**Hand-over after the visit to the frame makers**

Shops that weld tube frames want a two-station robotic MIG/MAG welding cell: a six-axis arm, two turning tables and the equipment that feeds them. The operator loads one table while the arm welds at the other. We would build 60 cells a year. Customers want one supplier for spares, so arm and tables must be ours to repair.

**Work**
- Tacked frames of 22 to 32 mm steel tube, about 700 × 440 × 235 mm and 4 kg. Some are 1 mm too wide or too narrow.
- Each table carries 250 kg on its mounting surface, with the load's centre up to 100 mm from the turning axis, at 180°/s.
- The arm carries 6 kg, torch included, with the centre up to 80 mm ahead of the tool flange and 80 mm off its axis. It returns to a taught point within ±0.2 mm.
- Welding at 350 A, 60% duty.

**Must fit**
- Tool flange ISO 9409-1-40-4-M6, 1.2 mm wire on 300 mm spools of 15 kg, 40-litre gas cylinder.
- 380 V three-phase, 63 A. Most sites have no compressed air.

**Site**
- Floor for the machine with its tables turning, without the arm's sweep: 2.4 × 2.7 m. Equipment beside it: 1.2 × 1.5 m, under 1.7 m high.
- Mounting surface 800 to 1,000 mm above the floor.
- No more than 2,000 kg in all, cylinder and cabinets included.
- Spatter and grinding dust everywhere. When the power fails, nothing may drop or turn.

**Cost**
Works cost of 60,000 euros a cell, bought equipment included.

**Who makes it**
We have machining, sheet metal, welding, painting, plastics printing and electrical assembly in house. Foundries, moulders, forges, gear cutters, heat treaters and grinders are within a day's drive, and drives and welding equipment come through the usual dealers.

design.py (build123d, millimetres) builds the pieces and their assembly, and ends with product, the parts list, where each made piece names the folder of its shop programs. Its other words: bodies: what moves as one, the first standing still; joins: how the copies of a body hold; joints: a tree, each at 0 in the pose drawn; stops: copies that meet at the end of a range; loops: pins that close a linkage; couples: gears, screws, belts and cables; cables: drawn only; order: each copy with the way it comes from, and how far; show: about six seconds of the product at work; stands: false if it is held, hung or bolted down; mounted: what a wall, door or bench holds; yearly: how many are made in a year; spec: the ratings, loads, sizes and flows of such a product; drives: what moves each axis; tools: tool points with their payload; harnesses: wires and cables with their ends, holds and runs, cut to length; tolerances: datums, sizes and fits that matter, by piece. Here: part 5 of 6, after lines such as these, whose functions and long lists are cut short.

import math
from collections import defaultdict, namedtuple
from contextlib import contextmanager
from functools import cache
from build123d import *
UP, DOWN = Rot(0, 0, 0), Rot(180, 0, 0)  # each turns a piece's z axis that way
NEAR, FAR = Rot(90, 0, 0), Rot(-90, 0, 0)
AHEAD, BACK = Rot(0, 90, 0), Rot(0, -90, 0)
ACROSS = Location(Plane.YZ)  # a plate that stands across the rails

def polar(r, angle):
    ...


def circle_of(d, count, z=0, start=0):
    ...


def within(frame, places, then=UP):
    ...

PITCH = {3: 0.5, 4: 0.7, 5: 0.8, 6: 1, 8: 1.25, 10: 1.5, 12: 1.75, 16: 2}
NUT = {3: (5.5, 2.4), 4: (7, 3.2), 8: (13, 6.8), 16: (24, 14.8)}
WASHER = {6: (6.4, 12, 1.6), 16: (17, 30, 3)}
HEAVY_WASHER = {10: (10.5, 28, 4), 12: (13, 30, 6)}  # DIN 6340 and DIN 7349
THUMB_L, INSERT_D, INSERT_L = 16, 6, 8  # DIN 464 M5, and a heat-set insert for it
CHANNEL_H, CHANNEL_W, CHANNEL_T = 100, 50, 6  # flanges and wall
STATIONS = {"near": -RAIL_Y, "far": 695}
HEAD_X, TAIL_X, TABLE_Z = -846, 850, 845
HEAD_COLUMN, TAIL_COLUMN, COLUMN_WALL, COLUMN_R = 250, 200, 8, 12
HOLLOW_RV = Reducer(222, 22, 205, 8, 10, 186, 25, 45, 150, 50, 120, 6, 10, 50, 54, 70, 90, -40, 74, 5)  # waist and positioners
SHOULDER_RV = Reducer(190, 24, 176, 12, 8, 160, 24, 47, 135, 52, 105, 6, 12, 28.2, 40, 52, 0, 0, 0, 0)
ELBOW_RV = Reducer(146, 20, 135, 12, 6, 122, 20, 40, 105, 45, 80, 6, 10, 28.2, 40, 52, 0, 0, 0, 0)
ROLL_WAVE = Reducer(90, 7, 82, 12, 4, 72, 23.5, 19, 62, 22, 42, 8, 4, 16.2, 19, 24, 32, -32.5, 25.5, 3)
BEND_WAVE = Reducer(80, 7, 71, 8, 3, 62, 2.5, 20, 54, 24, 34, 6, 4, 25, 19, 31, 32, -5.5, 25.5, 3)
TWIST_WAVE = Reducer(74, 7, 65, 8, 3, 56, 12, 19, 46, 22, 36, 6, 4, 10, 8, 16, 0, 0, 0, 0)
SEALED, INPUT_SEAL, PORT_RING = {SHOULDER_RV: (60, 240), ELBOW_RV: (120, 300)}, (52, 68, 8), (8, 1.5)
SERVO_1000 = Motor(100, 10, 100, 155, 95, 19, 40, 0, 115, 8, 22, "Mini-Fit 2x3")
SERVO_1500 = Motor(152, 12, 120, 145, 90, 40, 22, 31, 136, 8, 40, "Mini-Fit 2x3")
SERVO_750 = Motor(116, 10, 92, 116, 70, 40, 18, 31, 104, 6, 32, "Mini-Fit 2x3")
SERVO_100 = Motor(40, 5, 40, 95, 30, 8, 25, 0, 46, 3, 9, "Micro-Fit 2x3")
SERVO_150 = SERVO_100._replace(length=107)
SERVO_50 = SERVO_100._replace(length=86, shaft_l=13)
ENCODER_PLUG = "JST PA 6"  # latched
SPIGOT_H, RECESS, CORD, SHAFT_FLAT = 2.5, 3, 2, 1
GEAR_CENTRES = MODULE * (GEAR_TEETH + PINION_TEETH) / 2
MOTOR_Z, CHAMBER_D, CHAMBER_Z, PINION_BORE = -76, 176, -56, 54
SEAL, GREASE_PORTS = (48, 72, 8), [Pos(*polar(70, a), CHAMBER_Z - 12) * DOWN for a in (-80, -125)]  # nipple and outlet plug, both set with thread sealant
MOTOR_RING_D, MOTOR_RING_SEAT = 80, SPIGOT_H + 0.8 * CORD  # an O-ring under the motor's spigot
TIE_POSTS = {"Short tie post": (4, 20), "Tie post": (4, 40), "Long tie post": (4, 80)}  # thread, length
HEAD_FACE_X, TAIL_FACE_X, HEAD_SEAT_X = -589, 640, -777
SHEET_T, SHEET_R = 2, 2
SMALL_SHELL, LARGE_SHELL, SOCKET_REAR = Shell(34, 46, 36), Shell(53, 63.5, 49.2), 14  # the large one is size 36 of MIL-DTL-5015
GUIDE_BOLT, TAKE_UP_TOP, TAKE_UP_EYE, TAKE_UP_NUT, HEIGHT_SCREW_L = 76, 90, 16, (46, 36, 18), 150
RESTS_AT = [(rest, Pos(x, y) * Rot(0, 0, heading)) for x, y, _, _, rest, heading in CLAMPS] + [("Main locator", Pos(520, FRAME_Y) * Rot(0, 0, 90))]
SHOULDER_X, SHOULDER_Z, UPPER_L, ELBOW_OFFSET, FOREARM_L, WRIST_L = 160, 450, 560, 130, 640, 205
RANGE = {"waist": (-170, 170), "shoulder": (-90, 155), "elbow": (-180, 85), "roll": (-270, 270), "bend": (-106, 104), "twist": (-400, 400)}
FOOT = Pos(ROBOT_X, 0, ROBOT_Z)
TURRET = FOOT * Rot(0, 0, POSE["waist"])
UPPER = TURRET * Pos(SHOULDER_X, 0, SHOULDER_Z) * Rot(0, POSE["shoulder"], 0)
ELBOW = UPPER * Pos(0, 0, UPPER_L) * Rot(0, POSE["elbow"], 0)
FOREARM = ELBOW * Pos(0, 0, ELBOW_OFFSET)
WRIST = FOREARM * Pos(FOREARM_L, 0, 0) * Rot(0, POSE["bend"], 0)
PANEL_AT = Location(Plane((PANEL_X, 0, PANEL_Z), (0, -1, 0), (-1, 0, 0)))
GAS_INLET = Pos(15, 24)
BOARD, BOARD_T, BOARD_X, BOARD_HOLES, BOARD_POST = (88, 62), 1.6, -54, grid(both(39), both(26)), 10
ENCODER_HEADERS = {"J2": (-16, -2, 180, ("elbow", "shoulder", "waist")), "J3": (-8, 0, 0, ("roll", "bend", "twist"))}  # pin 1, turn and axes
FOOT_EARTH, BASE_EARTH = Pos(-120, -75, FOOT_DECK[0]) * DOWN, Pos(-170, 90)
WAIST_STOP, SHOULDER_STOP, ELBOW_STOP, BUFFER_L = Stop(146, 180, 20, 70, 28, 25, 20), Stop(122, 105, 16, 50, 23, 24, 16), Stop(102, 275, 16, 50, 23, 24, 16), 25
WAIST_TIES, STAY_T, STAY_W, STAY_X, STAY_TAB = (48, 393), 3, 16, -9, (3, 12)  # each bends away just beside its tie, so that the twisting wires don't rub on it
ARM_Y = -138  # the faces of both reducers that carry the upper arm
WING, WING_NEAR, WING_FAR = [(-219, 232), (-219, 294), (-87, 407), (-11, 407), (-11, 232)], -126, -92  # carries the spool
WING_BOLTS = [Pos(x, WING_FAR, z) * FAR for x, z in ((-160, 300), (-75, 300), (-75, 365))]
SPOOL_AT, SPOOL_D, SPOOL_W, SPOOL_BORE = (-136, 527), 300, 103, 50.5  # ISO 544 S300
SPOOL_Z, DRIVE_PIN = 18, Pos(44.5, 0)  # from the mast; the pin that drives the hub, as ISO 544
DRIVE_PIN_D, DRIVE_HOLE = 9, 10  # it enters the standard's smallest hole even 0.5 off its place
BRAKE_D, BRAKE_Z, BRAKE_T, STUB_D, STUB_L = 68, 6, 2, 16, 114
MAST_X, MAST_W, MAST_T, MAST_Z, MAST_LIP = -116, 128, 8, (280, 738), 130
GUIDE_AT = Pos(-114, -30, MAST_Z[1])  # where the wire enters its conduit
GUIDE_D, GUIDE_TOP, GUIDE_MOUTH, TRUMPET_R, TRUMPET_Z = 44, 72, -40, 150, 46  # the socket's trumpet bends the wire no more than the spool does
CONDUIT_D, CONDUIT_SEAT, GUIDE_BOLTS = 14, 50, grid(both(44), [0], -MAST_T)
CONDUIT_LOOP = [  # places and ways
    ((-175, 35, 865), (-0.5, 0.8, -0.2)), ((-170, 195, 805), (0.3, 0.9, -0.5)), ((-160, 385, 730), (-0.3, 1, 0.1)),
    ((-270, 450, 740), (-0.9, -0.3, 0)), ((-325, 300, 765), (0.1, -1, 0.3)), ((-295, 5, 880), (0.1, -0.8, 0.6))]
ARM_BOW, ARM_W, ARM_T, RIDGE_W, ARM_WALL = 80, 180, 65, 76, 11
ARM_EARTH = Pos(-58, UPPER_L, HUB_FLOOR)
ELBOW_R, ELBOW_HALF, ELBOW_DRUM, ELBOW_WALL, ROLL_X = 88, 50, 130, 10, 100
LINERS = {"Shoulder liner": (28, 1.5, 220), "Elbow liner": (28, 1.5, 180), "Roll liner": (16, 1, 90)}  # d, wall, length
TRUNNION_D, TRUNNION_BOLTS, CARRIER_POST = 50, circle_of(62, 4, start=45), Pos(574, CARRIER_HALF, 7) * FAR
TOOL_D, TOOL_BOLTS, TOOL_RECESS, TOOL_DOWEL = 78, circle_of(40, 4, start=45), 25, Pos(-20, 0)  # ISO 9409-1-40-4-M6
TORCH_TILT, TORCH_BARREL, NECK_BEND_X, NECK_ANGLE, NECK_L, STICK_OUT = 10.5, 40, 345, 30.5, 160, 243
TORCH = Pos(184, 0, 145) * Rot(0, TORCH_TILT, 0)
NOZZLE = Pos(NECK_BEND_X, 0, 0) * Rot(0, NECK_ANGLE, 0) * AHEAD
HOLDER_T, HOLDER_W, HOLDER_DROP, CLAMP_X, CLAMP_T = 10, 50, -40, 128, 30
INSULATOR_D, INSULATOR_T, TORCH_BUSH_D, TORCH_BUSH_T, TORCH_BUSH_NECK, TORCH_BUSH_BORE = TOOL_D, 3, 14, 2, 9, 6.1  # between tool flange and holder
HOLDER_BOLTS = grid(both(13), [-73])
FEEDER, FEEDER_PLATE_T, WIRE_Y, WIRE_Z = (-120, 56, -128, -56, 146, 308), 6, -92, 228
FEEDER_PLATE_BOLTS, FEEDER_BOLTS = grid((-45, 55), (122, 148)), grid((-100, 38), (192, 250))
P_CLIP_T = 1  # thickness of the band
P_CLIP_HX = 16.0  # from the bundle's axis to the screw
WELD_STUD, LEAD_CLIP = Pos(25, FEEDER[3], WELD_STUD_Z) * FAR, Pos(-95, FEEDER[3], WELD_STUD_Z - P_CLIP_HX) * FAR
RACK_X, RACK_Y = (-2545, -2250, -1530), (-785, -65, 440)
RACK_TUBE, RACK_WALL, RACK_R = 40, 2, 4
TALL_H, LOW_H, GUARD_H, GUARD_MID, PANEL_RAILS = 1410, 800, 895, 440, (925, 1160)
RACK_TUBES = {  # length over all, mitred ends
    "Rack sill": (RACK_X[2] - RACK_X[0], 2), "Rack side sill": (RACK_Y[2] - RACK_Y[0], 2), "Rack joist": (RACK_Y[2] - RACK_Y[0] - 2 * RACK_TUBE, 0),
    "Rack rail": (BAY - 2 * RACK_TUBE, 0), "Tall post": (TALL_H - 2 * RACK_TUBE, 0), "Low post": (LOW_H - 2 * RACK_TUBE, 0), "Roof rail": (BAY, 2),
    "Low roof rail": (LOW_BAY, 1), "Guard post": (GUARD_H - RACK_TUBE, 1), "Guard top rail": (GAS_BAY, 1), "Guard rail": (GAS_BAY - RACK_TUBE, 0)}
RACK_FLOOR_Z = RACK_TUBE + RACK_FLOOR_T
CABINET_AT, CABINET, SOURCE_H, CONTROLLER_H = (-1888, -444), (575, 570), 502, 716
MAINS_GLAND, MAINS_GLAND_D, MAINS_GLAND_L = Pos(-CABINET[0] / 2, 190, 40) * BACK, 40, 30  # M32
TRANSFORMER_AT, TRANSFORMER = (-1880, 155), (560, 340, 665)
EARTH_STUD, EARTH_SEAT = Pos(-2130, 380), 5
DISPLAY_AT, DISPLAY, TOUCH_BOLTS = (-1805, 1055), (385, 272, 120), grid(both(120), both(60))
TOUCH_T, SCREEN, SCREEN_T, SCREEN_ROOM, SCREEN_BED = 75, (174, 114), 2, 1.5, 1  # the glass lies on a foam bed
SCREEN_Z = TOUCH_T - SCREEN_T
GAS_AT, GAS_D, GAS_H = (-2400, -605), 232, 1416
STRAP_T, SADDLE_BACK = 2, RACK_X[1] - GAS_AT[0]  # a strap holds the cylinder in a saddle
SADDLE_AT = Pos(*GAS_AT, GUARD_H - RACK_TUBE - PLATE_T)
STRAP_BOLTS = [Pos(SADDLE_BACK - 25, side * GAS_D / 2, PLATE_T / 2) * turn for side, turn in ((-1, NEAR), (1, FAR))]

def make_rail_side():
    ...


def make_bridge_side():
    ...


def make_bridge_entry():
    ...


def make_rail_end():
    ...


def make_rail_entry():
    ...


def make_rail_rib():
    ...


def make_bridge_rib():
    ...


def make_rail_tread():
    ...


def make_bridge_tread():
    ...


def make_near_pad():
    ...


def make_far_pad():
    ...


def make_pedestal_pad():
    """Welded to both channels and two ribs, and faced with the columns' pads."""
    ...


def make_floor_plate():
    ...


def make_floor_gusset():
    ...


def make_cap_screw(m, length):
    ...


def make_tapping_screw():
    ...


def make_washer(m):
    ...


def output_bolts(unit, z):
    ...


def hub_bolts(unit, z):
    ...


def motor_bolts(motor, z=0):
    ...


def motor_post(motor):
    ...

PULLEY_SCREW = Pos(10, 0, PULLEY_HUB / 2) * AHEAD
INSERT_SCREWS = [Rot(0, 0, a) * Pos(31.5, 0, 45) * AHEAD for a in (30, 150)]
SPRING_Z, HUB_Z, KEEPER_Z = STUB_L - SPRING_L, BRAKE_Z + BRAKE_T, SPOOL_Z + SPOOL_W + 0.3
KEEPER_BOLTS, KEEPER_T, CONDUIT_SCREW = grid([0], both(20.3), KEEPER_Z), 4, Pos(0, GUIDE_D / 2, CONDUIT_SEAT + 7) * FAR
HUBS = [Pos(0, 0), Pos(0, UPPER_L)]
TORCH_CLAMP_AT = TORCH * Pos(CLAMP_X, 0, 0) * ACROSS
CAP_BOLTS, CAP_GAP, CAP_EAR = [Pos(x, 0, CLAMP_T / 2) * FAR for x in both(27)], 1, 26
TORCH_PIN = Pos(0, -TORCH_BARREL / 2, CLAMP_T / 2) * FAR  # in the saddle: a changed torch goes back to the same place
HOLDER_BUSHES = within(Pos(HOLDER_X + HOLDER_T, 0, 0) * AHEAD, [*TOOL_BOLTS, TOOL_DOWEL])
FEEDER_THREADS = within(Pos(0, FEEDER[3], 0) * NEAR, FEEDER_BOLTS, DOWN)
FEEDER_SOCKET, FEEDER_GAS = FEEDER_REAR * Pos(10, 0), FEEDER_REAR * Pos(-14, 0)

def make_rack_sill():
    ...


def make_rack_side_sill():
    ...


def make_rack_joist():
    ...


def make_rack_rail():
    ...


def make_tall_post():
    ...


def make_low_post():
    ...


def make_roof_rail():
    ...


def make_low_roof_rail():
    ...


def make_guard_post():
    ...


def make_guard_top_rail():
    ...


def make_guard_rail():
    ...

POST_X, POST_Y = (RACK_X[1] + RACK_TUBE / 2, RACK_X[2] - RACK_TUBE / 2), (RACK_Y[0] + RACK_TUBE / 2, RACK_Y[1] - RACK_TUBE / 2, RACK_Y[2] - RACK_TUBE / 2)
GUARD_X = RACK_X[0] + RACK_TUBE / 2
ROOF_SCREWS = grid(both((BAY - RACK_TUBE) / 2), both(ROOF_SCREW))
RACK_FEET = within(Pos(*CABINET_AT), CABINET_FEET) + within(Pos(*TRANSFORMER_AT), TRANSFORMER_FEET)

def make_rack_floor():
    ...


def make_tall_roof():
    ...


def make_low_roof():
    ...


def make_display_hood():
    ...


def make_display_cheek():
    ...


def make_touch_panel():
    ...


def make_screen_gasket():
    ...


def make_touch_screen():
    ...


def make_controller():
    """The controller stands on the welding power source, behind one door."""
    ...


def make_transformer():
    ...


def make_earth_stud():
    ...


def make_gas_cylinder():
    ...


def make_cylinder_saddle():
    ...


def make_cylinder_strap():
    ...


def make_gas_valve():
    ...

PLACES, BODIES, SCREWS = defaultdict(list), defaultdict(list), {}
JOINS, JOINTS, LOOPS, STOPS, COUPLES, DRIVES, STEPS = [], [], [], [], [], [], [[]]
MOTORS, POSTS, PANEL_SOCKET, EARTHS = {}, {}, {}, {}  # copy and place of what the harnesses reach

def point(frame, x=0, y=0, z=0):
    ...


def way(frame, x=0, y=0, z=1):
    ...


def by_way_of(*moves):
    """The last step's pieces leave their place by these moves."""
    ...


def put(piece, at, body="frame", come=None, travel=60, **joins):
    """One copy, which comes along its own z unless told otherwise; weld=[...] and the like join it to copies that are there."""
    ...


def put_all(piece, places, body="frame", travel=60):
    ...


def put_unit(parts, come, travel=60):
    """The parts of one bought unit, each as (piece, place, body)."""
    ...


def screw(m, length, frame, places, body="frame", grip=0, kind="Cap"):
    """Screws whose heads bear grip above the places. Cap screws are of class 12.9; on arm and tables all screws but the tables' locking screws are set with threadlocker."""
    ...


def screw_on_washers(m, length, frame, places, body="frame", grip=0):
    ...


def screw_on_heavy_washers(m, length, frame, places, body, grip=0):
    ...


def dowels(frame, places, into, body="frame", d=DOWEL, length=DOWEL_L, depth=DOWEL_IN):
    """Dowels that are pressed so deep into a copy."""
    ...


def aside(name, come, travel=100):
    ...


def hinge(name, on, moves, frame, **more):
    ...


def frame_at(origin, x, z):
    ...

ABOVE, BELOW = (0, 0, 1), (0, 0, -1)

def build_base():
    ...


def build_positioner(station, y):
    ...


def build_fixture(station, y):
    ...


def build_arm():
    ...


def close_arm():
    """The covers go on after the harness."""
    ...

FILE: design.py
def dress_arm():
    """Spool, feeder and torch."""
    spindle_at = TURRET * Pos(SPOOL_AT[0], WING_FAR + MAST_T, SPOOL_AT[1]) * FAR
    with aside("spool mast", way(spindle_at), 30):
        mast = put("Spool mast", TURRET * Rot(0, 0, 90), "turret")
        put("Spool spindle", spindle_at, "turret", weld=[mast])
        socket = put("Conduit socket", TURRET * GUIDE_AT, "turret", BELOW, 90)
        put("Thread insert", TURRET * GUIDE_AT * CONDUIT_SCREW, "turret", press=[socket])
        screw(5, 12, TURRET * GUIDE_AT, within(UP, GUIDE_BOLTS, DOWN), "turret", 6)
    screw(8, 20, TURRET, WING_BOLTS, "turret", MAST_T)
    lining = put("Brake washer", spindle_at * Pos(0, 0, BRAKE_Z), "turret", travel=130)
    with aside("spool hub", way(spindle_at), 130):
        hub = put("Spool hub", spindle_at, "spool")
        dowels(spindle_at * Pos(0, 0, SPOOL_Z), [DRIVE_PIN], hub, "spool", DRIVE_PIN_D, depth=SPOOL_Z - HUB_Z)
    put("Washer M16", spindle_at * Pos(0, 0, SPRING_Z - WASHER[16][2]), "turret")
    put("Brake spring", spindle_at * Pos(0, 0, SPRING_Z), "turret")
    screw_on_heavy_washers(10, 20, spindle_at, [Pos(0, 0, STUB_L)], "turret")
    put("Wire spool", spindle_at * Pos(0, 0, SPOOL_Z), "spool", travel=130)
    put("Spool keeper", spindle_at * Pos(0, 0, KEEPER_Z), "spool")
    put_all("Thumb screw", within(spindle_at, KEEPER_BOLTS, Pos(0, 0, KEEPER_T)), "spool", 25)
    put("Thumb screw", TURRET * GUIDE_AT * CONDUIT_SCREW * Pos(0, 0, THUMB_L - (GUIDE_D - CONDUIT_D) / 2), "turret")  # holds the conduit's ferrule
    hinge("spool", "turret", "spool", spindle_at, holds_by=[lining, hub])

    side = ELBOW * Pos(0, -ELBOW_HALF, 0) * NEAR
    put("Feeder plate", side, "elbow housing")
    screw(5, 16, side, FEEDER_PLATE_BOLTS, "elbow housing", FEEDER_PLATE_T, "Sunk")
    put("Wire feeder", ELBOW, "elbow housing", travel=140)
    screw_on_washers(6, 16, ELBOW, FEEDER_THREADS, "elbow housing", FEEDER_PLATE_T)
    clip_at = ELBOW * LEAD_CLIP * Rot(0, 0, 90) * Pos(-P_CLIP_HX, 0)
    put_unit([(f"P-clip {part}", clip_at, "elbow housing") for part in ("band", "liner")], way(clip_at), 30)
    on_legs = ELBOW * LEAD_CLIP * Pos(0, 0, 2 * P_CLIP_T + 0.2)
    put("Washer M6", on_legs, "elbow housing", way(clip_at, 1, 0, 1), 30)
    screw(6, 12, on_legs, [UP], "elbow housing", WASHER[6][2])
    put("Torch plug", ELBOW * Pos(FEEDER[1], WIRE_Y, WIRE_Z) * AHEAD, "elbow housing")

    flange = WRIST * Pos(WRIST_L, 0, 0) * AHEAD
    put("Torch insulator", flange, "torch")
    with aside("torch bracket", way(flange)):
        bracket = put("Torch bracket", WRIST, "torch")
        for at in within(WRIST, HOLDER_BUSHES):
            put("Torch bush", at, "torch", glue=[bracket])
    screw_on_washers(6, 25, flange, TOOL_BOLTS, "torch", INSULATOR_T + HOLDER_T + TORCH_BUSH_T)
    saddle = put("Torch clamp", WRIST * TORCH_CLAMP_AT, "torch")
    dowels(WRIST * TORCH_CLAMP_AT, [TORCH_PIN], saddle, "torch", 6, 12, 7.5)
    screw(6, 40, WRIST * TORCH_CLAMP_AT, HOLDER_BOLTS, "torch", CLAMP_T)
    torch, tip = WRIST * TORCH, WRIST * TORCH * NOZZLE * Pos(0, 0, NECK_L)
    parts = put_unit([(piece, at, "torch") for piece, at in (("Torch neck", torch), ("Torch body", torch), ("Torch boot", torch), ("Gas nozzle", tip), ("Contact tip", tip))], way(torch))
    put("Torch clamp cap", WRIST * TORCH_CLAMP_AT, "torch", way(torch), clamp=parts[:1])
    screw(5, 35, WRIST * TORCH_CLAMP_AT, CAP_BOLTS, "torch", CAP_EAR)


def build_rack():
    half, (x0, x1, x2), (y0, y1, y2) = RACK_TUBE / 2, RACK_X, RACK_Y
    right, left, back, front = (1, 0, 0), (-1, 0, 0), (0, 1, 0), (0, -1, 0)

    def tube(piece, start, along, outward, *weld, come=None):
        return put(piece, frame_at(start, outward, along), come=come or ABOVE, weld=weld)

    def mitred_frame(across, deep, west, north, z, on=((), (), (), ())):
        a = tube(across, (west, POST_Y[0], z), right, front, *on[0])
        b = tube(deep, (west + half, y0, z), back, left, a, *on[1])
        c = tube(deep, (POST_X[1], y0, z), back, right, a, *on[2])
        return a, b, c, tube(across, (west, north - half, z), right, back, b, c, *on[3])

    sills = mitred_frame("Rack sill", "Rack side sill", x0, y2, half)
    joist = tube("Rack joist", (POST_X[0], y0 + RACK_TUBE, half), back, right, sills[0], sills[3])
    tube("Rack rail", (x1 + RACK_TUBE, POST_Y[1], half), right, back, joist, sills[2])
    tall = [tube("Tall post", (x, y, RACK_TUBE), ABOVE, right, sill) for (x, y), sill in zip([(x, y) for y in POST_Y[:2] for x in POST_X], (sills[0], sills[0], joist, sills[2]))]
    low = [tube("Low post", (x, POST_Y[2], RACK_TUBE), ABOVE, right, sills[3]) for x in POST_X]
    guard = tube("Guard post", (GUARD_X, POST_Y[0], RACK_TUBE), ABOVE, left, sills[0])
    floor = put("Rack floor", Pos(0, 0, RACK_TUBE), travel=TALL_H, weld=sills)
    tube("Guard rail", (x1, POST_Y[0], GUARD_MID), left, ABOVE, guard, tall[0], come=front)
    tube("Guard top rail", (x1, POST_Y[0], GUARD_H - half), left, ABOVE, guard, tall[0], come=front)
    rails = [tube("Rack rail", (x1 + RACK_TUBE, POST_Y[0], z), right, back, *tall[:2], come=front) for z in PANEL_RAILS]
    gas_rail = tube("Rack rail", (POST_X[0], y0 + RACK_TUBE, GUARD_H - half), back, right, *tall[::2], come=left)
    put("Cylinder saddle", SADDLE_AT, come=BELOW, weld=[gas_rail])
    tube("Rack rail", (x1 + RACK_TUBE, POST_Y[1], LOW_H - half), right, back, *tall[2:], come=back)
    sides = [tube("Low roof rail", (x, y1, LOW_H - half), back, out, a, b) for x, out, a, b in zip(POST_X, (left, right), tall[2:], low)]
    tube("Roof rail", (x1, POST_Y[2], LOW_H - half), right, back, *sides)
    mitred_frame("Roof rail", "Roof rail", x1, y1, TALL_H - half, (tall[:2], (), (), tall[2:]))
    display = Pos(DISPLAY_AT[0], y0, DISPLAY_AT[1]) * NEAR
    hood = put("Display hood", display * Rot(0, 0, 90), weld=rails)
    for turn in (0, 180):
        put("Display cheek", display * Rot(0, 0, turn) * Pos(DISPLAY[0] / 2 - SHEET_T, 0, 0) * ACROSS, weld=[hood])
    layers = ("Touch panel", 0), ("Screen gasket", SCREEN_Z - SCREEN_BED), ("Touch screen", SCREEN_Z)
    case, gasket, glass = put_unit([(name, display * Pos(0, 0, SHEET_T + z), "frame") for name, z in layers], front, 140)
    JOINS.extend([[gasket, case, "glue"], [glass, gasket, "glue"]])
    screw(4, 8, display * DOWN, TOUCH_BOLTS)
    cabinet = Pos(*CABINET_AT, RACK_FLOOR_Z)
    put("Controller", cabinet, come=right)
    by_way_of((0, 20, 0), (700, 0, 0))
    put("Transformer", Pos(*TRANSFORMER_AT, RACK_FLOOR_Z), come=back, travel=520)
    for foot in RACK_FEET:
        screw(6, 12, Pos(0, 0, RACK_FLOOR_Z), [foot], grip=5)
    put("Earth stud", Pos(0, 0, RACK_FLOOR_Z) * EARTH_STUD)
    cylinder, _ = put_unit([(piece, Pos(*GAS_AT, RACK_FLOOR_Z), "frame") for piece in ("Gas cylinder", "Gas valve")], left, 300)
    JOINS.append([cylinder, floor, "rests"])
    put("Cylinder strap", SADDLE_AT, come=left, travel=300)
    screw_on_washers(6, 12, SADDLE_AT, STRAP_BOLTS, grip=STRAP_T)
    for piece, y, z in (("Tall roof", (y0 + y1) / 2, TALL_H), ("Low roof", (y1 + y2) / 2, LOW_H)):
        roof = Pos((x1 + x2) / 2, y, z)
        put(piece, roof)
        put_all("Tapping screw", within(roof * Pos(0, 0, SHEET_T), ROOF_SCREWS))


def build_cell():
    build_rack()
    build_base()
    build_arm()
    close_arm()
    dress_arm()
    for station, y in STATIONS.items():
        build_positioner(station, y)
        build_fixture(station, y)


def copies(piece, shape):
    return [at * shape for at in PLACES[piece]]


build_cell()

# ================================================================ the parts list
STEEL, SHEET, ALLOY, CASTING = "mild steel S235", "steel DC01", "aluminium 6061-T6", "aluminium A356"
BLUE, RACK_BLUE, ORANGE, WHITE = "#1f6fc4 paint", "#2b56a6 paint", "#f47c12 paint", "white paint"
BLACK, GREY, PALE, WORK_BLUE = "#232326 paint", "#8a8a8c paint", "#dcdcde paint", "#17488c paint"


def made(material, finish, *names, **more):
    return {name: {"folder": name.lower().replace(" ", "_").replace("-", "_"), "material": material, "finish": finish, **more} for name in names}


def threads(places, m, depth, male=False, pitch=0):
    return [{"male": male, "d": m, "pitch": pitch or PITCH[m], "from": point(at), "to": point(at, z=-depth)} for at in places]


def bought(what, material, finish, grams, tapped=None, **more):
    return {"bought": what, "material": material, "finish": finish, "grams": grams, **({"threads": tapped} if tapped else {}), **more}


def reducer_parts(title, what, unit, grams, motor=None):
    for_motor = motor and threads(within(UP, motor_bolts(motor, -unit.below), DOWN), motor.m, 2.2 * motor.m)
    for_wheel = unit.hub_d and threads(within(UP, hub_bolts(unit, unit.hub_z), DOWN), unit.hub_m, 2.2 * unit.hub_m)
    return {f"{title} reducer case": bought(what, "alloy steel", "grey steel", grams[0], for_motor),
            f"{title} reducer output": bought(what, "alloy steel", "bright steel", grams[1], threads(output_bolts(unit, unit.out_z), unit.out_m, 2 * unit.out_m)),
            f"{title} reducer input": bought(what, "alloy steel", "bright steel", grams[2], for_wheel),
            **({f"{title} reducer seal": bought(what, "rubber FKM", "black rubber", 18)} if unit in SEALED else {})}


def motor_parts(watts, rating, motor, grams):
    sealed = motor is SERVO_1000
    what = f"AC servo motor {'with hollow shaft ' * bool(motor.bore)}200 V {watts} W, {rating}, 24 V brake, absolute encoder{', with oil seal' * sealed}"
    return {f"Servo {watts} W": bought(what, "aluminium", "black paint", grams[0], motor.bore and threads([motor_post(motor)], 4, 9)),
            f"Servo {watts} W shaft": bought(what, "steel", "bright steel", grams[1]),
            **({f"Servo {watts} W seal": bought(what, "rubber NBR", "black rubber", 8)} if sealed else {})}


def standoff_part(m, length):
    return bought(f"male-female hexagon standoff M{m} x {length} + {2 * m}, steel", "steel", "zinc steel", round(0.02 * m * m * length, 1),
                  threads([UP], m, 2 * m, male=True) + threads([Pos(0, 0, length)], m, 2 * m))


TORCH_UNIT = "robot MIG torch 350 A, air-cooled, 31 degree neck, with shock sensor"
FEEDER_UNIT = "four-roll wire feeder 24 V 65 W with gas valve, M10 welding terminal, guard hoop and insulated mounting inserts"
CLAMP_UNIT = "vertical toggle clamp for welding jigs, 2 kN, locks past dead centre, adjustable M8 spindle with a copper-plated steel foot, flat or swivelling 30 degrees"
TAKE_UP_UNIT = "take-up bearing unit UCT210, self-aligning"
BRUSH_UNIT = "welding return brush 350 A, sprung copper-graphite in an insulated holder with a 50-70 welding socket"
CABINET_UNIT = "eight-axis robot controller on a 350 A welding power source, 200 V and 380 V, with three 50-70 welding sockets, a lockable 63 A main switch at the mains terminals and a 16 A outlet behind it"
TOUCH_UNIT = "operator panel 24 V 8 W, 8 inch touch screen, keys and a two-channel emergency stop"
GAS_INLET_UNIT = "bulkhead push-in union for 4 mm hose, with nut"
GAS_UNIT = "shielding gas cylinder 40 l with valve"
PIECES = {
    **made(STEEL, BLUE, "Rail side", "Bridge side", "Bridge entry", "Rail end", "Rail entry", "Rail rib", "Bridge rib", "Pedestal pad", "Column flange", "Head column", "Tail column", "Head top", "Tail top"),
    **made(STEEL, "#5aa5f0 paint", "Pedestal foot", "Pedestal column", "Pedestal top"),
    **made(STEEL, "#b9bbbe paint", "Rail tread", "Bridge tread", "Spool mast", "Spool spindle"),
    **made(STEEL, PALE, "Near pad", "Far pad"),
    **made(STEEL, "#66626a paint", "Floor plate", "Floor gusset"),
    **made("alloy steel 42CrMo4", "bright steel", "Centre gear", "Pinion"),
    **made("steel C45", "blackened steel", "Tail flange", "Tail spindle", "Trunnion", "Faceplate", "Tail faceplate"),
    **made("steel C45", "bright steel", "Head hub", "Cable tube"),
    **made("steel C45", "zinc steel", "Twist hub", "Tool flange"),
    **made("cast iron", ORANGE, "Headstock housing"),
    **made(SHEET, ORANGE, "Motor cover", "Motor cover end"),
    **made("phenolic laminate", "#2e2622 plastic", "Insulating disc", "Insulating bush", "Dowel bush", "Brake washer", "Torch insulator", "Torch bush"),
    **made("copper", "copper", "Return ring"),
    **made(STEEL, WHITE, "Tail base", "Tail guide", "Tail gusset", "Tail crossbar"),

    **made(STEEL, "bright steel", "Spine bar", "Rest shim", "Stop shim", *dict(RESTS_AT)),  # left bare like the fixture plate: they carry the welding current
    **made(SHEET, WHITE, "Tail cover", "Tail cover side", "Tail cover front", "Tall roof", "Low roof"),
    **made(STEEL, "grey steel", "Fixture plate"),
    **made(ALLOY, "aluminium", "Riser 30", "Riser 95", "Riser 150", "Elbow cap"),
    **made(ALLOY, "#7c7c80 paint", "Riser 170", "Riser 185", "Riser 235", "Nest"),
    **made("cast iron", BLACK, "Foot"),
    **made(CASTING, BLACK, "Turret"),
    **made(CASTING, "#a9a9ac paint", "Upper arm"),
    **made(CASTING, "#c4c2c6 paint", "Elbow housing"),
    **made(ALLOY, PALE, "Forearm hub", "Forearm tube", "Wrist carrier", "Wrist body"),
    **made(ALLOY, "#454548 paint", "Dark riser 95", "Torch clamp", "Torch clamp cap", "Shoulder cap"),
    **made("aluminium 5052-H32", GREY, "Shoulder lid", "Elbow lid", "Wrist lid"),
    **made(STEEL, "bright steel", *LINERS),
    **made("acetal (POM)", "black plastic", "Liner bush", "Liner mouth", "Spool hub"),
    **made("spring steel", "bright steel", "Brake spring"),
    **made("PA12", "#38383c plastic", "Shoulder cover", "Turret cover", "Turret shield", "Conduit socket"),
    **made("PA12", "white plastic", "Elbow cover"),
    **made("PA12", "#66666a plastic", "Side cover"),
    **made(STEEL, "zinc steel", "Connector plate", "Foot stay", "Turret stay", "Roll motor bracket", "Bend motor plate", "Feeder plate", "Spool keeper", "Take-up nut"),
    **made("aluminium 5052-H32", "aluminium", "Torch bracket"),
    **made("FR4", "green", "Encoder board"),
    **made(STEEL, RACK_BLUE, *RACK_TUBES, "Cylinder saddle"),
    **made(STEEL, BLACK, "Rack floor"),
    **made(SHEET, "#8fc0ea paint", "Display hood", "Display cheek"),

    **reducer_parts("Hollow", "cycloidal reducer RV-50C, hollow, 32.54 to 1, 490 N m, with main bearings", HOLLOW_RV, (8200, 5600, 800)),
    **reducer_parts("Shoulder", "cycloidal reducer, hollow, 119 to 1, 412 N m, sealed and greased, with main bearings, output seal, keyed input between two lip seals, and fill and drain ways", SHOULDER_RV, (5200, 3900, 200), SERVO_1500),
    **reducer_parts("Elbow", "cycloidal reducer, hollow, 119 to 1, 175 N m, sealed and greased, with main bearings, output seal, keyed input between two lip seals, and fill and drain ways", ELBOW_RV, (2600, 2000, 100), SERVO_750),
    **reducer_parts("Roll", "strain wave reducer, hollow high-torque unit 20, 80 to 1, 44 N m, with crossed roller bearing", ROLL_WAVE, (990, 330, 60)),
    **reducer_parts("Bend", "strain wave reducer, high-torque unit 17, 80 to 1, 29 N m, with crossed roller bearing", BEND_WAVE, (290, 260, 30)),
    **reducer_parts("Twist", "strain wave reducer, gearhead 14, 50 to 1, 5.4 N m, with crossed roller bearing and keyed input", TWIST_WAVE, (330, 180, 15), SERVO_50),
    **motor_parts(1000, "3.18 N m, 5000 rpm at most", SERVO_1000, (5130, 370)),
    **motor_parts(1500, "4.77 N m, 4500 rpm at most", SERVO_1500, (7360, 640)),
    **motor_parts(750, "2.39 N m, 4500 rpm at most", SERVO_750, (3480, 320)),
    **motor_parts(150, "0.48 N m, 6500 rpm at most", SERVO_150, (700, 50)),
    **motor_parts(100, "0.32 N m, 6500 rpm at most", SERVO_100, (600, 40)),
    **motor_parts(50, "0.16 N m, 6500 rpm at most", SERVO_50, (500, 30)),
    **{f"{title} O-ring": {"bought": f"ORING {unit.pilot - 1.6 * CORD:g}x{CORD}", "material": "rubber NBR"} for title, unit in (("Hollow reducer", HOLLOW_RV), ("Shoulder", SHOULDER_RV), ("Elbow", ELBOW_RV))},
    "Motor O-ring": {"bought": f"ORING {MOTOR_RING_D - 2 * CORD}x{CORD}", "material": "rubber NBR"},
    "Port O-ring": {"bought": "ORING {}x{}".format(*PORT_RING), "material": "rubber NBR"},
    "Shaft seal": bought("rotary shaft seal {} x {} x {}, NBR".format(*SEAL), "rubber NBR", "black rubber", 25),
    "Grease nipple": bought("grease nipple DIN 71412 A, M6", "steel", "zinc steel", 3, threads([UP], 6, 5.5, male=True)),
    "Key": bought("parallel key DIN 6885 A 6 x 6 x 25", "steel C45", "bright steel", 7),
    "Motor pulley": bought("timing pulley HTD 3M, 32 teeth, 9 mm belt, bore 8", "aluminium", "aluminium", 25, threads([PULLEY_SCREW], 3, 6)),
    "Input pulley": bought("timing pulley HTD 3M, 40 teeth, 9 mm belt, bore 19, three bolt holes", "aluminium", "aluminium", 27),
    "Roll belt": bought("timing belt round-tooth 3 mm, 9 wide, endless, 225 long", "rubber", "black rubber", 4.4, flexible=True),
    "Bend belt": bought("timing belt round-tooth 3 mm, 9 wide, endless, 450 long", "rubber", "black rubber", 8.8, flexible=True),
    "Bearing inner ring": {"bought": "BEARING 6005"},
    "Bearing outer ring": {"bought": "BEARING 6005"},
    "Take-up housing": bought(TAKE_UP_UNIT, "cast iron", PALE, 2000),
    "Take-up insert": bought(TAKE_UP_UNIT, "bearing steel", "bright steel", 460, threads(INSERT_SCREWS, 10, 6.5)),
    "Brush holder": bought(BRUSH_UNIT, "bakelite", "black plastic", 450),
    "Brush": bought(BRUSH_UNIT, "copper-graphite", "copper", 280),
    "Clamp base": bought(CLAMP_UNIT, "steel", "zinc steel", 130),
    "Clamp arm": bought(CLAMP_UNIT, "steel", "zinc steel", 125),
    "Clamp link": bought(CLAMP_UNIT, "steel", "zinc steel", 25),
    "Clamp handle": bought(CLAMP_UNIT, "steel", "zinc steel", 85),
    "Clamp pad": bought(CLAMP_UNIT, "steel", "copper", 11),
    "Clamp swivel pad": bought(CLAMP_UNIT, "steel", "copper", 9),
    "Clamp grip": bought(CLAMP_UNIT, "PVC", "#6e1420 plastic", 25),
    "Work frame": bought("the customer's tacked tube frame", "steel", WORK_BLUE, 3900, prop=True),
    "Wire spool": bought("welding wire 1.2 mm, 15 kg on a D300 spool", "steel", "black plastic", 15800),
    "Thumb screw": bought(f"knurled thumb screw M5 x {THUMB_L}, with collar, head 20 x 11.5", "steel", "blackened steel", 16, threads([UP], 5, THUMB_L, male=True)),
    **{name: bought(f"polyurethane buffer sleeve {stop.d} x {stop.buffer_d} x {BUFFER_L}, 90 Shore A", "polyurethane rubber", "black rubber", 7)
       for name, stop in (("Waist buffer", WAIST_STOP), ("Arm buffer", SHOULDER_STOP))},
    **{name: bought(f"grommet strip, EPDM U section for {wall} mm plate, 400 long", "rubber EPDM", "black rubber", 17, flexible=True)
       for name, wall in (("Column grommet", COLUMN_WALL), ("Bridge grommet", CHANNEL_T))},
    "P-clip band": bought("P-clip 15 mm, band 15 wide, rubber-lined steel, M6", "zinc steel", "zinc steel", 11.2),
    "P-clip liner": bought("P-clip 15 mm, band 15 wide, rubber-lined steel, M6", "rubber", "black rubber", 2.1, flexible=True),
    "Wire feeder": bought(FEEDER_UNIT, "aluminium", "black plastic", 3900, threads([*FEEDER_THREADS, LEAD_CLIP], 6, 12) + threads([Pos(FEEDER[1], WIRE_Y, WIRE_Z) * AHEAD], 16, 22)),
    "Torch plug": bought("torch cable plug 350 A with M16 power pin", "brass", "#b3122e plastic", 180, threads([UP], 16, 18, male=True)),
    "Torch body": bought(TORCH_UNIT, "PA6-GF30", "#9c0c16 plastic", 420),
    "Torch boot": bought(TORCH_UNIT, "PA6", "#2a2e36 plastic", 50),
    "Torch neck": bought(TORCH_UNIT, "copper", "#3b3e46 plastic", 750),
    "Gas nozzle": bought(TORCH_UNIT, "brass", "brass", 70),
    "Contact tip": bought(TORCH_UNIT, "copper", "copper", 35),
    "Controller": bought(CABINET_UNIT, "steel", "#d2d0d4 paint", 135000),
    "Transformer": bought("three-phase transformer 380 to 200 V, 6 kVA, in its case with secondary fuses", "steel", "#e4e0e6 paint", 85000),
    "Earth stud": bought("earth stud M6 with collar and nut", "brass", "brass", 9, threads([UP], 6, 8, male=True)),
    "Touch panel": bought(TOUCH_UNIT, "ABS", "#9a9aa2 plastic", 1100, threads(within(DOWN, TOUCH_BOLTS), 4, 8)),
    "Screen gasket": bought(TOUCH_UNIT, "foam", "black rubber", 1),
    "Touch screen": bought(TOUCH_UNIT, "glass", "#b8f5b8 plastic", 100),
    "Gas cylinder": bought(GAS_UNIT, "steel", "#e2c9b4 paint", 58000),
    "Cylinder strap": bought("webbing strap with cam buckle and two eyelets", "webbing", "#c8b8a8 plastic", 70),
    "Gas valve": bought(GAS_UNIT, "brass", "chrome", 700),
    **{name: bought(f"flanged circular panel socket, {poles}", "aluminium", "aluminium", grams) for name, poles, grams in (
        ("Arm power socket", "insert 36-7, 47 poles, 500 V, 7 of 23 A and 40 of 13 A", 170), ("Arm signal socket", "14 poles, 5 A", 60),
        ("Table power socket", "6 poles, 250 V 23 A", 60), ("Table signal socket", "6 poles, 5 A", 60))},
    **{name: standoff_part(*size) for name, size in TIE_POSTS.items()},
    "Board post": bought("female hexagon standoff M3 x 10, brass", "brass", "brass", 1.7, threads([DOWN], 3, BOARD_POST)),
    "Gas inlet": bought(GAS_INLET_UNIT, "brass", "chrome", 14, threads([UP], 12, 12, male=True, pitch=1)),
    "Gas inlet nut": bought(GAS_INLET_UNIT, "brass", "chrome", 2, threads([DOWN], 12, 4, pitch=1)),
    **SCREWS,
    "Height screw": {"bought": f"ISO4017 M16x{HEIGHT_SCREW_L}"},
    "Tapping screw": {"bought": "TAPPING 4.2x13"},
    "Thread insert": {"bought": f"INSERT M5x{INSERT_L}"},
    **{f"Washer M{m}": {"bought": f"ISO7089 M{m}"} for m in WASHER},
    **{f"Nut M{m}": {"bought": f"ISO4032 M{m}"} for m in NUT},
    **{f"Heavy washer M{m}": bought(f"heavy washer {bore_d} x {d} x {t}, hardened steel", "steel", "blackened steel", round(0.0062 * (d * d - bore_d * bore_d) * t))
       for m, (bore_d, d, t) in HEAVY_WASHER.items()},
}


# ================================================================ wiring
POWER_PINS = (("U", "red"), ("V", "white"), ("W", "black"), ("PE", "green-yellow"), ("BRAKE+", "yellow"), ("BRAKE-", "brown"))
ENCODER_PINS = (("+5V", "red", 0.1), ("GND", "black", 0.1), ("VBAT", "orange", 0.001), ("D+", "blue", 0.02), ("D-", "violet", 0.02), ("SCREEN", "screen", 0))
ENCODER_CABLE = {"kind": "5x0.08 screened twisted-pair robot cable", "d": 3}
SOCKET_RINGS = {6: [(6, 14)], 14: [(4, 7), (10, 18)], 47: [(1, 0), (6, 12), (17, 26), (23, 37)]}  # cups and their circle; the inner seven of 47 are the heavy ones
FEEDER_PINS = (("MOTOR+", "AWG20 red", 2.7), ("MOTOR-", "AWG20 black", 2.7), ("GAS+", "AWG24 yellow", 0.3), ("GAS-", "AWG24 brown", 0.3),
               ("SHOCK+", "AWG24 blue", 0.02), ("SHOCK-", "AWG24 violet", 0.02))
AXIS_LABEL = "a label with the axis's name"
WRIST_PLUGS = {  # housing, its height in the elbow, and the free lengths on the arm's and on the wrist's side
    "bend power": ("Micro-Fit 2x3", 110, 135, 105), "twist power": ("Micro-Fit 2x3", 123, 155, 100), "bend encoder": ("Micro-Fit 2x4", 138, 175, 120), "twist encoder": ("Micro-Fit 2x4", 154, 195, 130)}
# The twist motor's wires cross the bend in a loose coil under the side cover, which winds and unwinds, so that they twist only 250 degrees a metre.
BEND_COIL = [(90, 31, 64), (30, 32, 64), (-30, 32, 65), (-90, 31, 67), (-150, 30, 69), (-210, 28, 72), (-270, 26, 74), (-330, 21, 74), (-385, 12, 69)]  # angle, radius, y
MOTOR_LEADS = {SERVO_1500: ("AWG18", 6.5), SERVO_1000: ("AWG18", 5.2), SERVO_750: ("AWG20", 3.8), SERVO_150: ("AWG24", 1.5), SERVO_100: ("AWG24", 1.1), SERVO_50: ("AWG24", 1.1)}  # size, rated amps


def net_of(joint, name):
    return name if name == "PE" else f"{joint.upper().replace(' ', '_')}_{name}"


def encoder_pins(joint):
    """An encoder's header on the board, and the pin and net of each of its cores there."""
    header, axes = next((header, axes) for header, (*_, axes) in ENCODER_HEADERS.items() if joint in axes)
    k = 2 * axes.index(joint)
    return header, {k + 8: "+5V", k + 13: "GND", k + 7: "VBAT", k + 1: net_of(joint, "D+"), k + 2: net_of(joint, "D-"), k + 14: "SCREEN"}


def signal_pins():
    return {**{2 * k + 1 + n: net_of(joint, line) for k, joint in enumerate(RANGE) for n, line in enumerate(("D+", "D-"))}, 13: "GND", 14: "+5V_IN"}


def motor_ends(joint):
    copy, at, motor = MOTORS[joint]
    return {f"{joint} {kind}": {"on": copy, "by": plug, "at": point(at, x, 0, -motor.length), "out": way(at, z=-1), "row": way(at, 0, 1, 0)}
            for kind, plug, x in (("power", motor.power, motor.socket_x), ("encoder", ENCODER_PLUG, -motor.socket_x))}


def socket_end(name, poles):
    """The solder cups behind a panel socket, which stand in rings."""
    copy, at = PANEL_SOCKET[name]
    cups = [cup for count, d in SOCKET_RINGS[poles] for cup in circle_of(d, count, -SOCKET_REAR)]
    return {"on": copy, "by": "solder", "at": point(at, z=-SOCKET_REAR), "out": way(at, z=-1), "pins": {str(k + 1): point(at * cup) for k, cup in enumerate(cups)}}


def power_wires(joint):
    size, amps = MOTOR_LEADS[MOTORS[joint][2]]
    return [[net_of(joint, name), f"power socket.{k + 1}", f"{joint} power.{k + 1}", f"{'AWG24' if k > 3 else size} PTFE flex {colour}", (amps, amps, amps, 0, 0.6, 0.6)[k]]
            for k, (name, colour) in enumerate(POWER_PINS)]


def encoder_cable(start, pins, end):
    """pins: pin and net of each core at its start; at its end they stand in a row."""
    cores = [[net, str(pin), str(k + 1), colour, amps] for k, ((pin, net), (_, colour, amps)) in enumerate(zip(pins.items(), ENCODER_PINS))]
    return {**ENCODER_CABLE, "from": start, "to": end, "cores": cores}


def tied(name, frame, at, along):
    return {name: {"tie": POSTS[name][0], "at": point(frame, *at), "along": way(frame, *along)}}


def led(frame, *points):
    return [point(frame, *p) for p in points]


def braided(*via):
    return {"via": list(via), "cover": "braid"}


def arm_harnesses():
    """The arm's harness is finished on the bench: no housing is more than 17 across its corners, and they pass the 25 bores of shoulder and elbow one behind the other,
    so that a drive or the harness is changed by unplugging. The wrist's wires part from it at four plug pairs in the elbow.
    In every joint the fine-stranded wires lie loose and greased, and are tied with the axis at the middle of its range."""
    arm, feeder, inlet = UPPER * Pos(0, ARM_Y, 0) * NEAR, ELBOW * FEEDER_SOCKET, FOOT * PANEL_AT * GAS_INLET * DOWN
    ends = {"power socket": socket_end("arm power", 47), **{header: {"board": "Encoder board-1", "ref": header, "keyed": "a label with the header's name"} for header in ENCODER_HEADERS},
            "feeder": {"on": "Wire feeder-1", "by": "Mini-Fit 2x3", "at": point(feeder), "out": way(feeder), "row": way(feeder, 0, 1, 0), "after": "Torch plug-1"},
            "gas inlet": {"on": "Gas inlet-1", "by": "fitting", "at": point(inlet, z=12), "out": way(inlet)},
            "gas valve": {"on": "Wire feeder-1", "by": "fitting", "at": point(ELBOW * FEEDER_GAS), "out": way(feeder), "after": "Torch plug-1"},
            "earth": {"on": EARTHS["foot"], "by": "ring M6", "at": point(FOOT * FOOT_EARTH, z=EARTH_SEAT), "out": [-1, 0, 0], "row": BELOW},
            "arm earth": {"on": EARTHS["upper arm"], "by": "ring M6", "at": point(arm * ARM_EARTH, z=EARTH_SEAT), "out": way(arm, 0.2, 1, 0), "row": way(arm)}}
    wires = [wire for joint in RANGE for wire in power_wires(joint)] + [["PE", "", "earth.1", "AWG14 PTFE green-yellow", 0], ["PE", "", "arm earth.1", "AWG18 PTFE flex green-yellow", 0]]
    wires += [[net_of("feeder", name), "", f"feeder.{k + 1}", f"{wire} PTFE flex", amps] for k, (name, wire, amps) in enumerate(FEEDER_PINS)]
    for pin, wire in enumerate(sorted(wires, key=lambda wire: (wire[2] != "earth.1", wire[4] < 5)), 1):
        wire[1] = f"power socket.{pin}"
    for joint in RANGE:
        ends |= {name: {**end, "keyed": AXIS_LABEL} for name, end in motor_ends(joint).items()}
    holds = (tied("foot", FOOT, (0, 0, WAIST_TIES[0]), ABOVE) | tied("turret", TURRET, (0, 0, WAIST_TIES[1]), ABOVE)
             | tied("shoulder motor", TURRET, (150, 117, 405), (0, 0.4, 1)) | tied("lower hub", arm, (-29, 53, 38), (-0.5, 0.87, 0))
             | tied("upper hub", arm, (-19.5, UPPER_L - 46.5, 44), (0.5, 0.87, 0.25)) | tied("elbow motor", ELBOW, (-9, 77, 37), (0, 0, 1))
             | tied("roll", ELBOW, (0, -3, ELBOW_OFFSET), (1, 0, 0)) | tied("carrier", FOREARM, (429, 17, 1.5), (1, 1.4, 0))
             | tied("cheek", FOREARM, (CARRIER_POST.position.X, 68, 0.5), (1, 0, 0)) | tied("wrist", WRIST, (28, -1.5, 0), (1, 0, 0)))
    holds["feeder split"] = {"at": point(ELBOW, -35, 80, 172), "along": way(ELBOW, 0, 1, 0.5)}
    for name in ("foot", "roll", "carrier"):  # tied as soon as their posts are in, before the room round them is filled
        holds[name]["after"] = POSTS[name][0]
    for name in motor_ends("roll"):
        ends[name]["after"] = MOTORS["roll"][0]
    loop = [(-135, 75, 60), (-90, 115, 35), (-30, 115, 14), (-8, 60, 10), (0, 14, 18)]  # lets the connector plate come out and turn over
    runs = [braided("power socket", 330, *led(FOOT, *((x, -y, z) for x, y, z in loop)), "foot"), *([header, 335, *led(FOOT, *loop), "foot"] for header in ENCODER_HEADERS),
            ["gas inlet", 350, *led(FOOT, (-140, -20, 88), (-70, -45, 66), (-50, -10, 45), (-90, 25, 28), (-60, 45, 12), (-16, 10, 18)), "foot"],
            ["power socket", 300, *led(FOOT, (-135, -82, 58), (-75, -115, 55), (-70, -95, 85), (-135, -58, 88)), "earth"],
            ["foot", WAIST_TIES[1] - WAIST_TIES[0] + 1, "turret"],
            braided("turret", 185, *led(TURRET, (14, 20, 432), (38, 70, 445), (32, 108, 445)), "waist power"),
            ["turret", 125, *led(TURRET, (4, 16, 428), (12, 55, 438)), "waist encoder"],
            braided("turret", 280, *led(TURRET, (28, 4, 430), (62, 16, 404), (84, 32, 368), (110, 55, 364), (135, 84, 376)), "shoulder motor"),
            ["shoulder motor", 105, *led(TURRET, (180, 132, 440)), "shoulder power"], ["shoulder motor", 90, *led(TURRET, (132, 120, 440)), "shoulder encoder"],
            braided("shoulder motor", 395, *led(TURRET, (156, 118, 438), (SHOULDER_X, 85, SHOULDER_Z)), *led(arm, (0, 0, 5), (-10, 19, 36)), "lower hub"),
            braided("lower hub", 495, *led(arm, (-66, 130, 34), (-ARM_BOW, UPPER_L / 2, 30), (-62, UPPER_L - 140, 30)), "upper hub"),
            braided("upper hub", 342, *led(arm, (-6, UPPER_L - 16, 46), (0, UPPER_L, 10)), *led(ELBOW, (0, 46, 0), (-4, 72, 12)), "elbow motor"),
            ["upper hub", 130, *led(arm * HUBS[1], (-24, -12, 52), (-30, 22, 48), (-46, 32, 36)), "arm earth"],
            ["elbow motor", 125, *led(ELBOW, (-28, 82, 60), (-42, 86, 25)), "elbow power"], ["elbow motor", 125, *led(ELBOW, (15, 78, 58), (34, 74, 20)), "elbow encoder"],
            ["elbow motor", 135, *led(ELBOW, (-40, 60, 75), (-72, 30, 75)), "roll power"], ["elbow motor", 150, *led(ELBOW, (-40, 60, 68), (-77, 22, 64)), "roll encoder"],
            braided("elbow motor", 175, *led(ELBOW, (-20, 55, 95), (-33, 34, 130), (-35, 55, 156)), "feeder split"), ["feeder split", 85, "feeder"], ["feeder split", 90, "gas valve"]]
    coil = [(FOREARM_L + polar(r, angle)[0], y, polar(r, angle)[1]) for angle, r, y in BEND_COIL]
    wrist_runs = [braided("roll", 455, *led(FOREARM, (45, 0, 0), (395, 0, 0)), "carrier"),
                  ["carrier", 110, *led(FOREARM, (445, 58, 14), (466, 72, 12)), "bend power"], ["carrier", 100, *led(FOREARM, (438, 50, 18), (446, 73, 11)), "bend encoder"],
                  braided("carrier", 187, *led(FOREARM, (443, 52, -12), (475, 66, -18), (530, 68, -6)), "cheek"),
                  braided("cheek", 460, *led(FOREARM, *coil, (FOREARM_L, 52, 0)), *led(WRIST, (0, 22, 0), (8, 3, 0)), "wrist"),
                  ["wrist", 34, "twist power"], ["wrist", 38, "twist encoder"]]
    wrist_ends = {name: {**ends.pop(name), "fitted_in_place": True} for name in WRIST_PLUGS}
    wrist_holds = {name: holds.pop(name) for name in ("roll", "carrier", "cheek", "wrist")}
    wrist_wires = []
    for wire in wires:
        end, _, pin = wire[2].partition(".")
        if end in WRIST_PLUGS:
            wrist_wires.append([wire[0], f"{end} plug.{pin}", *wire[2:]])
            wire[2] = f"{end} plug.{pin}"
    for end, (plug, z, arm_side, wrist_side) in WRIST_PLUGS.items():
        name = f"{end} plug"
        for half, out, other in ((ends, 1, "Wrist"), (wrist_ends, -1, "Arm")):
            half[name] = {"body": "elbow housing", "by": plug, "at": point(ELBOW, 8, 28, z), "out": way(ELBOW, out, 0, 0), "row": way(ELBOW), "mates": f"{other}.{name}", "keyed": AXIS_LABEL}
        runs.append(["elbow motor", arm_side, *led(ELBOW, (8, 62, 72), (34, 40, 92), (48, 32, z - 14)), name])
        wrist_runs.append([name, wrist_side, *led(ELBOW, (-46, 12, (z + ELBOW_OFFSET) / 2)), "roll"])
    cables, wrist_cables = [{"kind": "PU hose 4x2.5", "d": 4, "from": "gas inlet", "to": "gas valve"}], []
    for joint in RANGE:
        (header, pins), end = encoder_pins(joint), f"{joint} encoder"
        if end in WRIST_PLUGS:
            cables.append(encoder_cable(header, pins, f"{end} plug"))
            wrist_cables.append(encoder_cable(f"{end} plug", dict(enumerate(pins.values(), 1)), end))
        else:
            cables.append(encoder_cable(header, pins, end))
    return [{"name": "Arm", "after": "@tool flange", "ends": ends, "holds": holds, "runs": runs, "wires": wires, "cables": cables},
            {"name": "Wrist", "after": "@tool flange", "ends": wrist_ends, "holds": wrist_holds, "runs": wrist_runs, "wires": wrist_wires, "cables": wrist_cables}]


def signal_harness():
    colours = {"+5V_IN": "red", "GND": "black"}
    return {"name": "Signal socket", "after": "Encoder board-1", "ends": {"socket": socket_end("arm signal", 14), "board": {"board": "Encoder board-1", "ref": "J1"}},
            "runs": [{"via": ["socket", 165, *led(FOOT, (-152, -5, 62), (-150, 60, 56)), "board"], "cover": "twisted"}],
            "wires": [[net, f"socket.{pin}", f"board.{pin}", f"AWG26 PTFE {colours.get(net, 'blue' if pin % 2 else 'violet')}", 0.6 if net in colours else 0.02] for pin, net in signal_pins().items()]}


def table_harnesses(station, y):
    """Each lies in a loop beside the motor, so that the cover comes right off before the plugs are pulled."""
    table, last = f"{station} table", f"Brush-{list(STATIONS).index(station) + 1}"
    (power, power_end), (encoder, encoder_end) = motor_ends(table).items()
    rear = Pos(HEAD_SEAT_X + MOTOR_Z - SERVO_1000.length, y, TABLE_Z - GEAR_CENTRES)
    loop = [(-25, 62, -20), (40, 76, -38), (78, 76, 0), (40, 74, 34), (-25, 50, 30), (-40, 15, 24)]
    pins = {k + 1: net_of(table, name) for k, (name, _, _) in enumerate(ENCODER_PINS[:-1])} | {len(ENCODER_PINS): "SCREEN"}
    return [{"name": f"{table.capitalize()} motor", "after": last, "ends": {"power socket": socket_end(f"{table} power", 6), power: power_end},
             "runs": [{"via": ["power socket", 400, *led(rear * DOWN, *loop), power], "cover": "twisted"}], "wires": power_wires(table)},
            {"name": f"{table.capitalize()} encoder", "after": last, "ends": {"socket": socket_end(f"{table} signal", 6), encoder: encoder_end},
             "runs": [["socket", 400, *led(rear, *loop), encoder]], "cables": [encoder_cable("socket", pins, encoder)]}]


def panel_harness():
    x, z = DISPLAY_AT
    front = CABINET_AT[1] - CABINET[1] / 2
    return {"name": "Touch panel", "after": "Controller-1",
            "ends": {"panel": {"on": "Touch panel-1", "by": "lead", "at": [x, RACK_Y[0] - SHEET_T, z], "out": [0, 1, 0]},
                     "controller": {"on": "Controller-1", "by": "M12 8", "at": [x - 130, front, z], "out": [0, -1, 0], "exit": [1, 0, 0]}},
            "runs": [["panel", 150, "controller"]],
            "cables": [{"kind": "8x0.25 screened cable", "d": 6, "from": "panel", "to": "controller",
                        "cores": [[net, str(k + 1), str(k + 1), colour, amps] for k, (net, colour, amps) in
                                  enumerate((("+24V", "brown", 0.35), ("RS485_A", "white", 0.02), ("0V", "blue", 0.35), ("RS485_B", "green", 0.02),
                                             ("STOP_1_OUT", "yellow", 0.02), ("STOP_1_IN", "grey", 0.02), ("STOP_2_OUT", "pink", 0.02), ("STOP_2_IN", "red", 0.02)))]}]}


def supply_harnesses():
    """The mains end on the cabinet's main switch. The transformer hangs behind it on two leads, and earths the rack."""
    x, rear, front, low, middle, high = TRANSFORMER_AT[0] - 130, TRANSFORMER_AT[1] + TRANSFORMER[1] / 2, TRANSFORMER_AT[1] - TRANSFORMER[1] / 2, 100, 400, 620
    gland = point(Pos(*CABINET_AT, RACK_FLOOR_Z) * MAINS_GLAND, z=MAINS_GLAND_L)

    def harness(name, unit, start, out, end, length, **wiring):
        lead = {"on": unit, "by": "lead", "at": start, "out": out}
        return {"name": name, "after": "Earth stud-1", "ends": {"terminals": lead, "far end": end}, "runs": [["terminals", length, "far end"]], **wiring}

    def three_phase(rail, amps, mm2, d):
        cores = [(f"{rail}_L{k + 1}", colour, amps) for k, colour in enumerate(("brown", "black", "grey"))] + [("PE", "green-yellow", 0)]
        return [{"kind": f"4x{mm2} mains cable", "d": d, "from": "terminals", "to": "far end",
                 "cores": [[net, str(k + 1), str(k + 1), colour, load] for k, (net, colour, load) in enumerate(cores)]}]

    def socket(plug, z):
        return {"on": "Controller-1", "by": plug, "at": [x, CABINET_AT[1] + CABINET[1] / 2, z], "out": [0, 1, 0], "exit": [1, 0, 0]}

    lug = {"on": "Earth stud-1", "by": "ring M6", "at": point(EARTH_STUD, z=RACK_FLOOR_Z + EARTH_SEAT), "out": [1, 0, 0], "row": [0, 0, 1]}
    site = {"by": "open", "at": [RACK_X[1], *gland[1:]], "out": [1, 0, 0]}
    return [harness("Mains", "Controller-1", gland, [-1, 0, 0], site, gland[0] - RACK_X[1], cables=three_phase("MAINS", 46, 16, 20)),
            harness("Transformer supply", "Transformer-1", [x + 330, front, middle], [0, -1, 0], socket("M23 4", middle), 385, cables=three_phase("380V", 9, 2.5, 10.5)),
            harness("Controller supply", "Transformer-1", [x + 330, front, high], [0, -1, 0], socket("M40 4", high), 370, cables=three_phase("200V", 18, 6, 13.4)),
            harness("Rack earth", "Transformer-1", [x, rear, low], [0, 1, 0], lug, 150, wires=[["PE", "terminals.1", "far end.1", "6 mm2 green-yellow", 0]])]


HARNESSES = [*arm_harnesses(), signal_harness(), panel_harness(), *supply_harnesses(), *(harness for station in STATIONS.items() for harness in table_harnesses(*station))]

# The mains, 380 V three-phase at 46 A (30 kVA), are wired straight to the cabinet's lockable main switch, which cuts off everything. The rails, behind it and their breakers:
#   380 V three-phase, 37 A: the welding power source, inside the cabinet
#   380 V three-phase, 9 A: the transformer
#   200 V three-phase, 18 A, from the transformer: the controller with its eight servo amplifiers, and its 24 V and 5 V supplies
#   24 V, 10 A: eight brake outputs (0.6 A each), the gas valve, the shock sensor's input and the touch panel
#   5 V, 2 A: eight encoders; the arm's six through fuse F1 of the encoder board, whose cell keeps their counts
#   0 to 24 V, 5 A: the feeder's motor, from the power source's feed drive
# Arm motors, brakes, feeder, gas valve and shock sensor: amplifier or output, arm power socket, harnesses "Arm" and "Wrist".
# Arm encoders: amplifier's serial input, arm signal socket, harness "Signal socket", encoder board, harnesses "Arm" and "Wrist".
# Each table's motor, brake and encoder: amplifier 7 or 8, the two sockets in its motor cover, its two harnesses.
# Emergency stop: the operator panel's two contacts, harness "Touch panel", the controller's stop circuit, which opens the contactors and drops all brakes.
# Earth: a wire to each motor, and studs in the arm's foot, in the upper arm, on the pedestal's foot and on the rack. The encoder cables' screens meet the foot through the board's posts.
# Welding current, 350 A at 60% duty: power source, lead hung from above to the feeder's clip and M10 terminal, torch cable, contact tip, arc, work,
#   rests, fixture plate and spine bars (all unpainted), faceplate, hub, return ring, brush, lead back to the power source. Discs and bushes at both ends of each table and at the tool flange keep it out of every bearing.
# Gas, 15 l a minute: cylinder, regulator and hose, gas inlet in the foot, hose in harness "Arm", the feeder's valve, torch cable, nozzle.
# The regulator, the gas hose to the foot, the welding lead's overhead balancer and all leads from the rack to the cell are fitted on site, like the fence and its switches; they end at their sockets here
CABLES = [  # the torch's hose pack (wire, current, gas, shock sensor) and the wire's conduit; the hose pack allows less roll and twist than the bare wrist has
    {"d": 22, "finish": "black rubber", "through": [  # 870 long, of which the full downward bend takes 840; its slack bows out sideways
        ["elbow housing", point(ELBOW, FEEDER[1] + 62, WIRE_Y, WIRE_Z), way(ELBOW, 1, 0, 0)], ["elbow housing", point(ELBOW, 560, -180, 275), way(ELBOW, 1, 0.1, 0.03)],
        ["torch", point(WRIST * TORCH, -55), way(WRIST * TORCH, 1, 0, 0)]]},
    {"d": CONDUIT_D, "finish": "#7a1420 plastic", "through": [  # cut 1,400 long, in a free loop; its ends are never more than 1,300 apart
        ["turret", point(TURRET * GUIDE_AT, z=GUIDE_TOP), ABOVE], *(["turret", point(TURRET, *at), way(TURRET, *along)] for at, along in CONDUIT_LOOP),
        ["elbow housing", point(ELBOW, FEEDER[0] - 44, WIRE_Y, WIRE_Z), way(ELBOW, 1, 0, 0)]]},
]

# ================================================================ one work cycle
CYCLE = [  # seconds; waist, shoulder, elbow, roll, bend, twist; near table, far table
    (1.0, 61, -11, 48, -1, 13, -25, -180, -36),  # the far table tilts its seam under the torch, while the near one turns over
    (0.4, 57.3, -18.7, 69.5, -1.7, -1.4, -25, -250, -36),
    (0.5, 53, 0.2, 53.8, 0, 7.3, 0, -305, -42),  # arm and table weld the loop's end to the cross brace together
    (0.5, 49.2, 0, 55, 1.1, 6, 25, -360, -48),
    (0.4, 46, 10, 31, 8, 21, 25, -360, -48),
    (1.2, -120, 10, 28, -12, 5, -20, -320, 0),  # over to the near station
    (0.4, -122.9, 15.9, 55.2, -4.6, -18.5, -20, -320, 0),
    (0.4, -127, 24.3, 43.6, 0, -8.6, 0, -320, 0),  # the cross brace's end is welded to the loop
    (0.4, -131.1, 15.9, 55.2, 4.6, -18.5, 20, -320, 0),
    (0.4, -134, 10, 28, 12, 5, 20, -320, 0),
    (0.9, 0, 0, 0, 0, 0, 0, -360, 0),
]
SHOW = [{"move": dict(zip((*RANGE, "near table", "far table"), angles)), "seconds": seconds} for seconds, *angles in CYCLE]

if __name__ == "__main__":
    assembly = Compound(children=[
        *copies("Rack sill", make_rack_sill()),  # Rack sill
        *copies("Rack side sill", make_rack_side_sill()),  # Rack side sill
        *copies("Rack joist", make_rack_joist()),  # Rack joist
        *copies("Rack rail", make_rack_rail()),  # Rack rail
        *copies("Tall post", make_tall_post()),  # Tall post
        *copies("Low post", make_low_post()),  # Low post
        *copies("Guard post", make_guard_post()),  # Guard post
        *copies("Rack floor", make_rack_floor()),  # Rack floor
        *copies("Guard rail", make_guard_rail()),  # Guard rail
        *copies("Guard top rail", make_guard_top_rail()),  # Guard top rail
        *copies("Cylinder saddle", make_cylinder_saddle()),  # Cylinder saddle
        *copies("Low roof rail", make_low_roof_rail()),  # Low roof rail
        *copies("Roof rail", make_roof_rail()),  # Roof rail
        *copies("Display hood", make_display_hood()),  # Display hood
        *copies("Display cheek", make_display_cheek()),  # Display cheek
        *copies("Touch panel", make_touch_panel()),  # Touch panel
        *copies("Screen gasket", make_screen_gasket()),  # Screen gasket
        *copies("Touch screen", make_touch_screen()),  # Touch screen
        *copies("Cap screw M4x8", make_cap_screw(4, 8)),  # Cap screw M4x8
        *copies("Controller", make_controller()),  # Controller
        *copies("Transformer", make_transformer()),  # Transformer
        *copies("Cap screw M6x12", make_cap_screw(6, 12)),  # Cap screw M6x12
        *copies("Earth stud", make_earth_stud()),  # Earth stud

        *copies("Gas cylinder", make_gas_cylinder()),  # Gas cylinder
        *copies("Gas valve", make_gas_valve()),  # Gas valve
        *copies("Cylinder strap", make_cylinder_strap()),  # Cylinder strap
        *copies("Washer M6", make_washer(6)),  # Washer M6
        *copies("Tall roof", make_tall_roof()),  # Tall roof
        *copies("Tapping screw", make_tapping_screw()),  # Tapping screw
        *copies("Low roof", make_low_roof()),  # Low roof
        *copies("Bridge side", make_bridge_side()),  # Bridge side
        *copies("Bridge rib", make_bridge_rib()),  # Bridge rib
        *copies("Bridge entry", make_bridge_entry()),  # Bridge entry
        *copies("Pedestal pad", make_pedestal_pad()),  # Pedestal pad
        *copies("Bridge tread", make_bridge_tread()),  # Bridge tread
        *copies("Floor plate", make_floor_plate()),  # Floor plate
        *copies("Floor gusset", make_floor_gusset()),  # Floor gusset
        *copies("Rail side", make_rail_side()),  # Rail side
        *copies("Rail rib", make_rail_rib()),  # Rail rib
        *copies("Rail end", make_rail_end()),  # Rail end
        *copies("Rail entry", make_rail_entry()),  # Rail entry
        *copies("Rail tread", make_rail_tread()),  # Rail tread
        *copies("Near pad", make_near_pad()),  # Near pad
        *copies("Far pad", make_far_pad()),  # Far pad
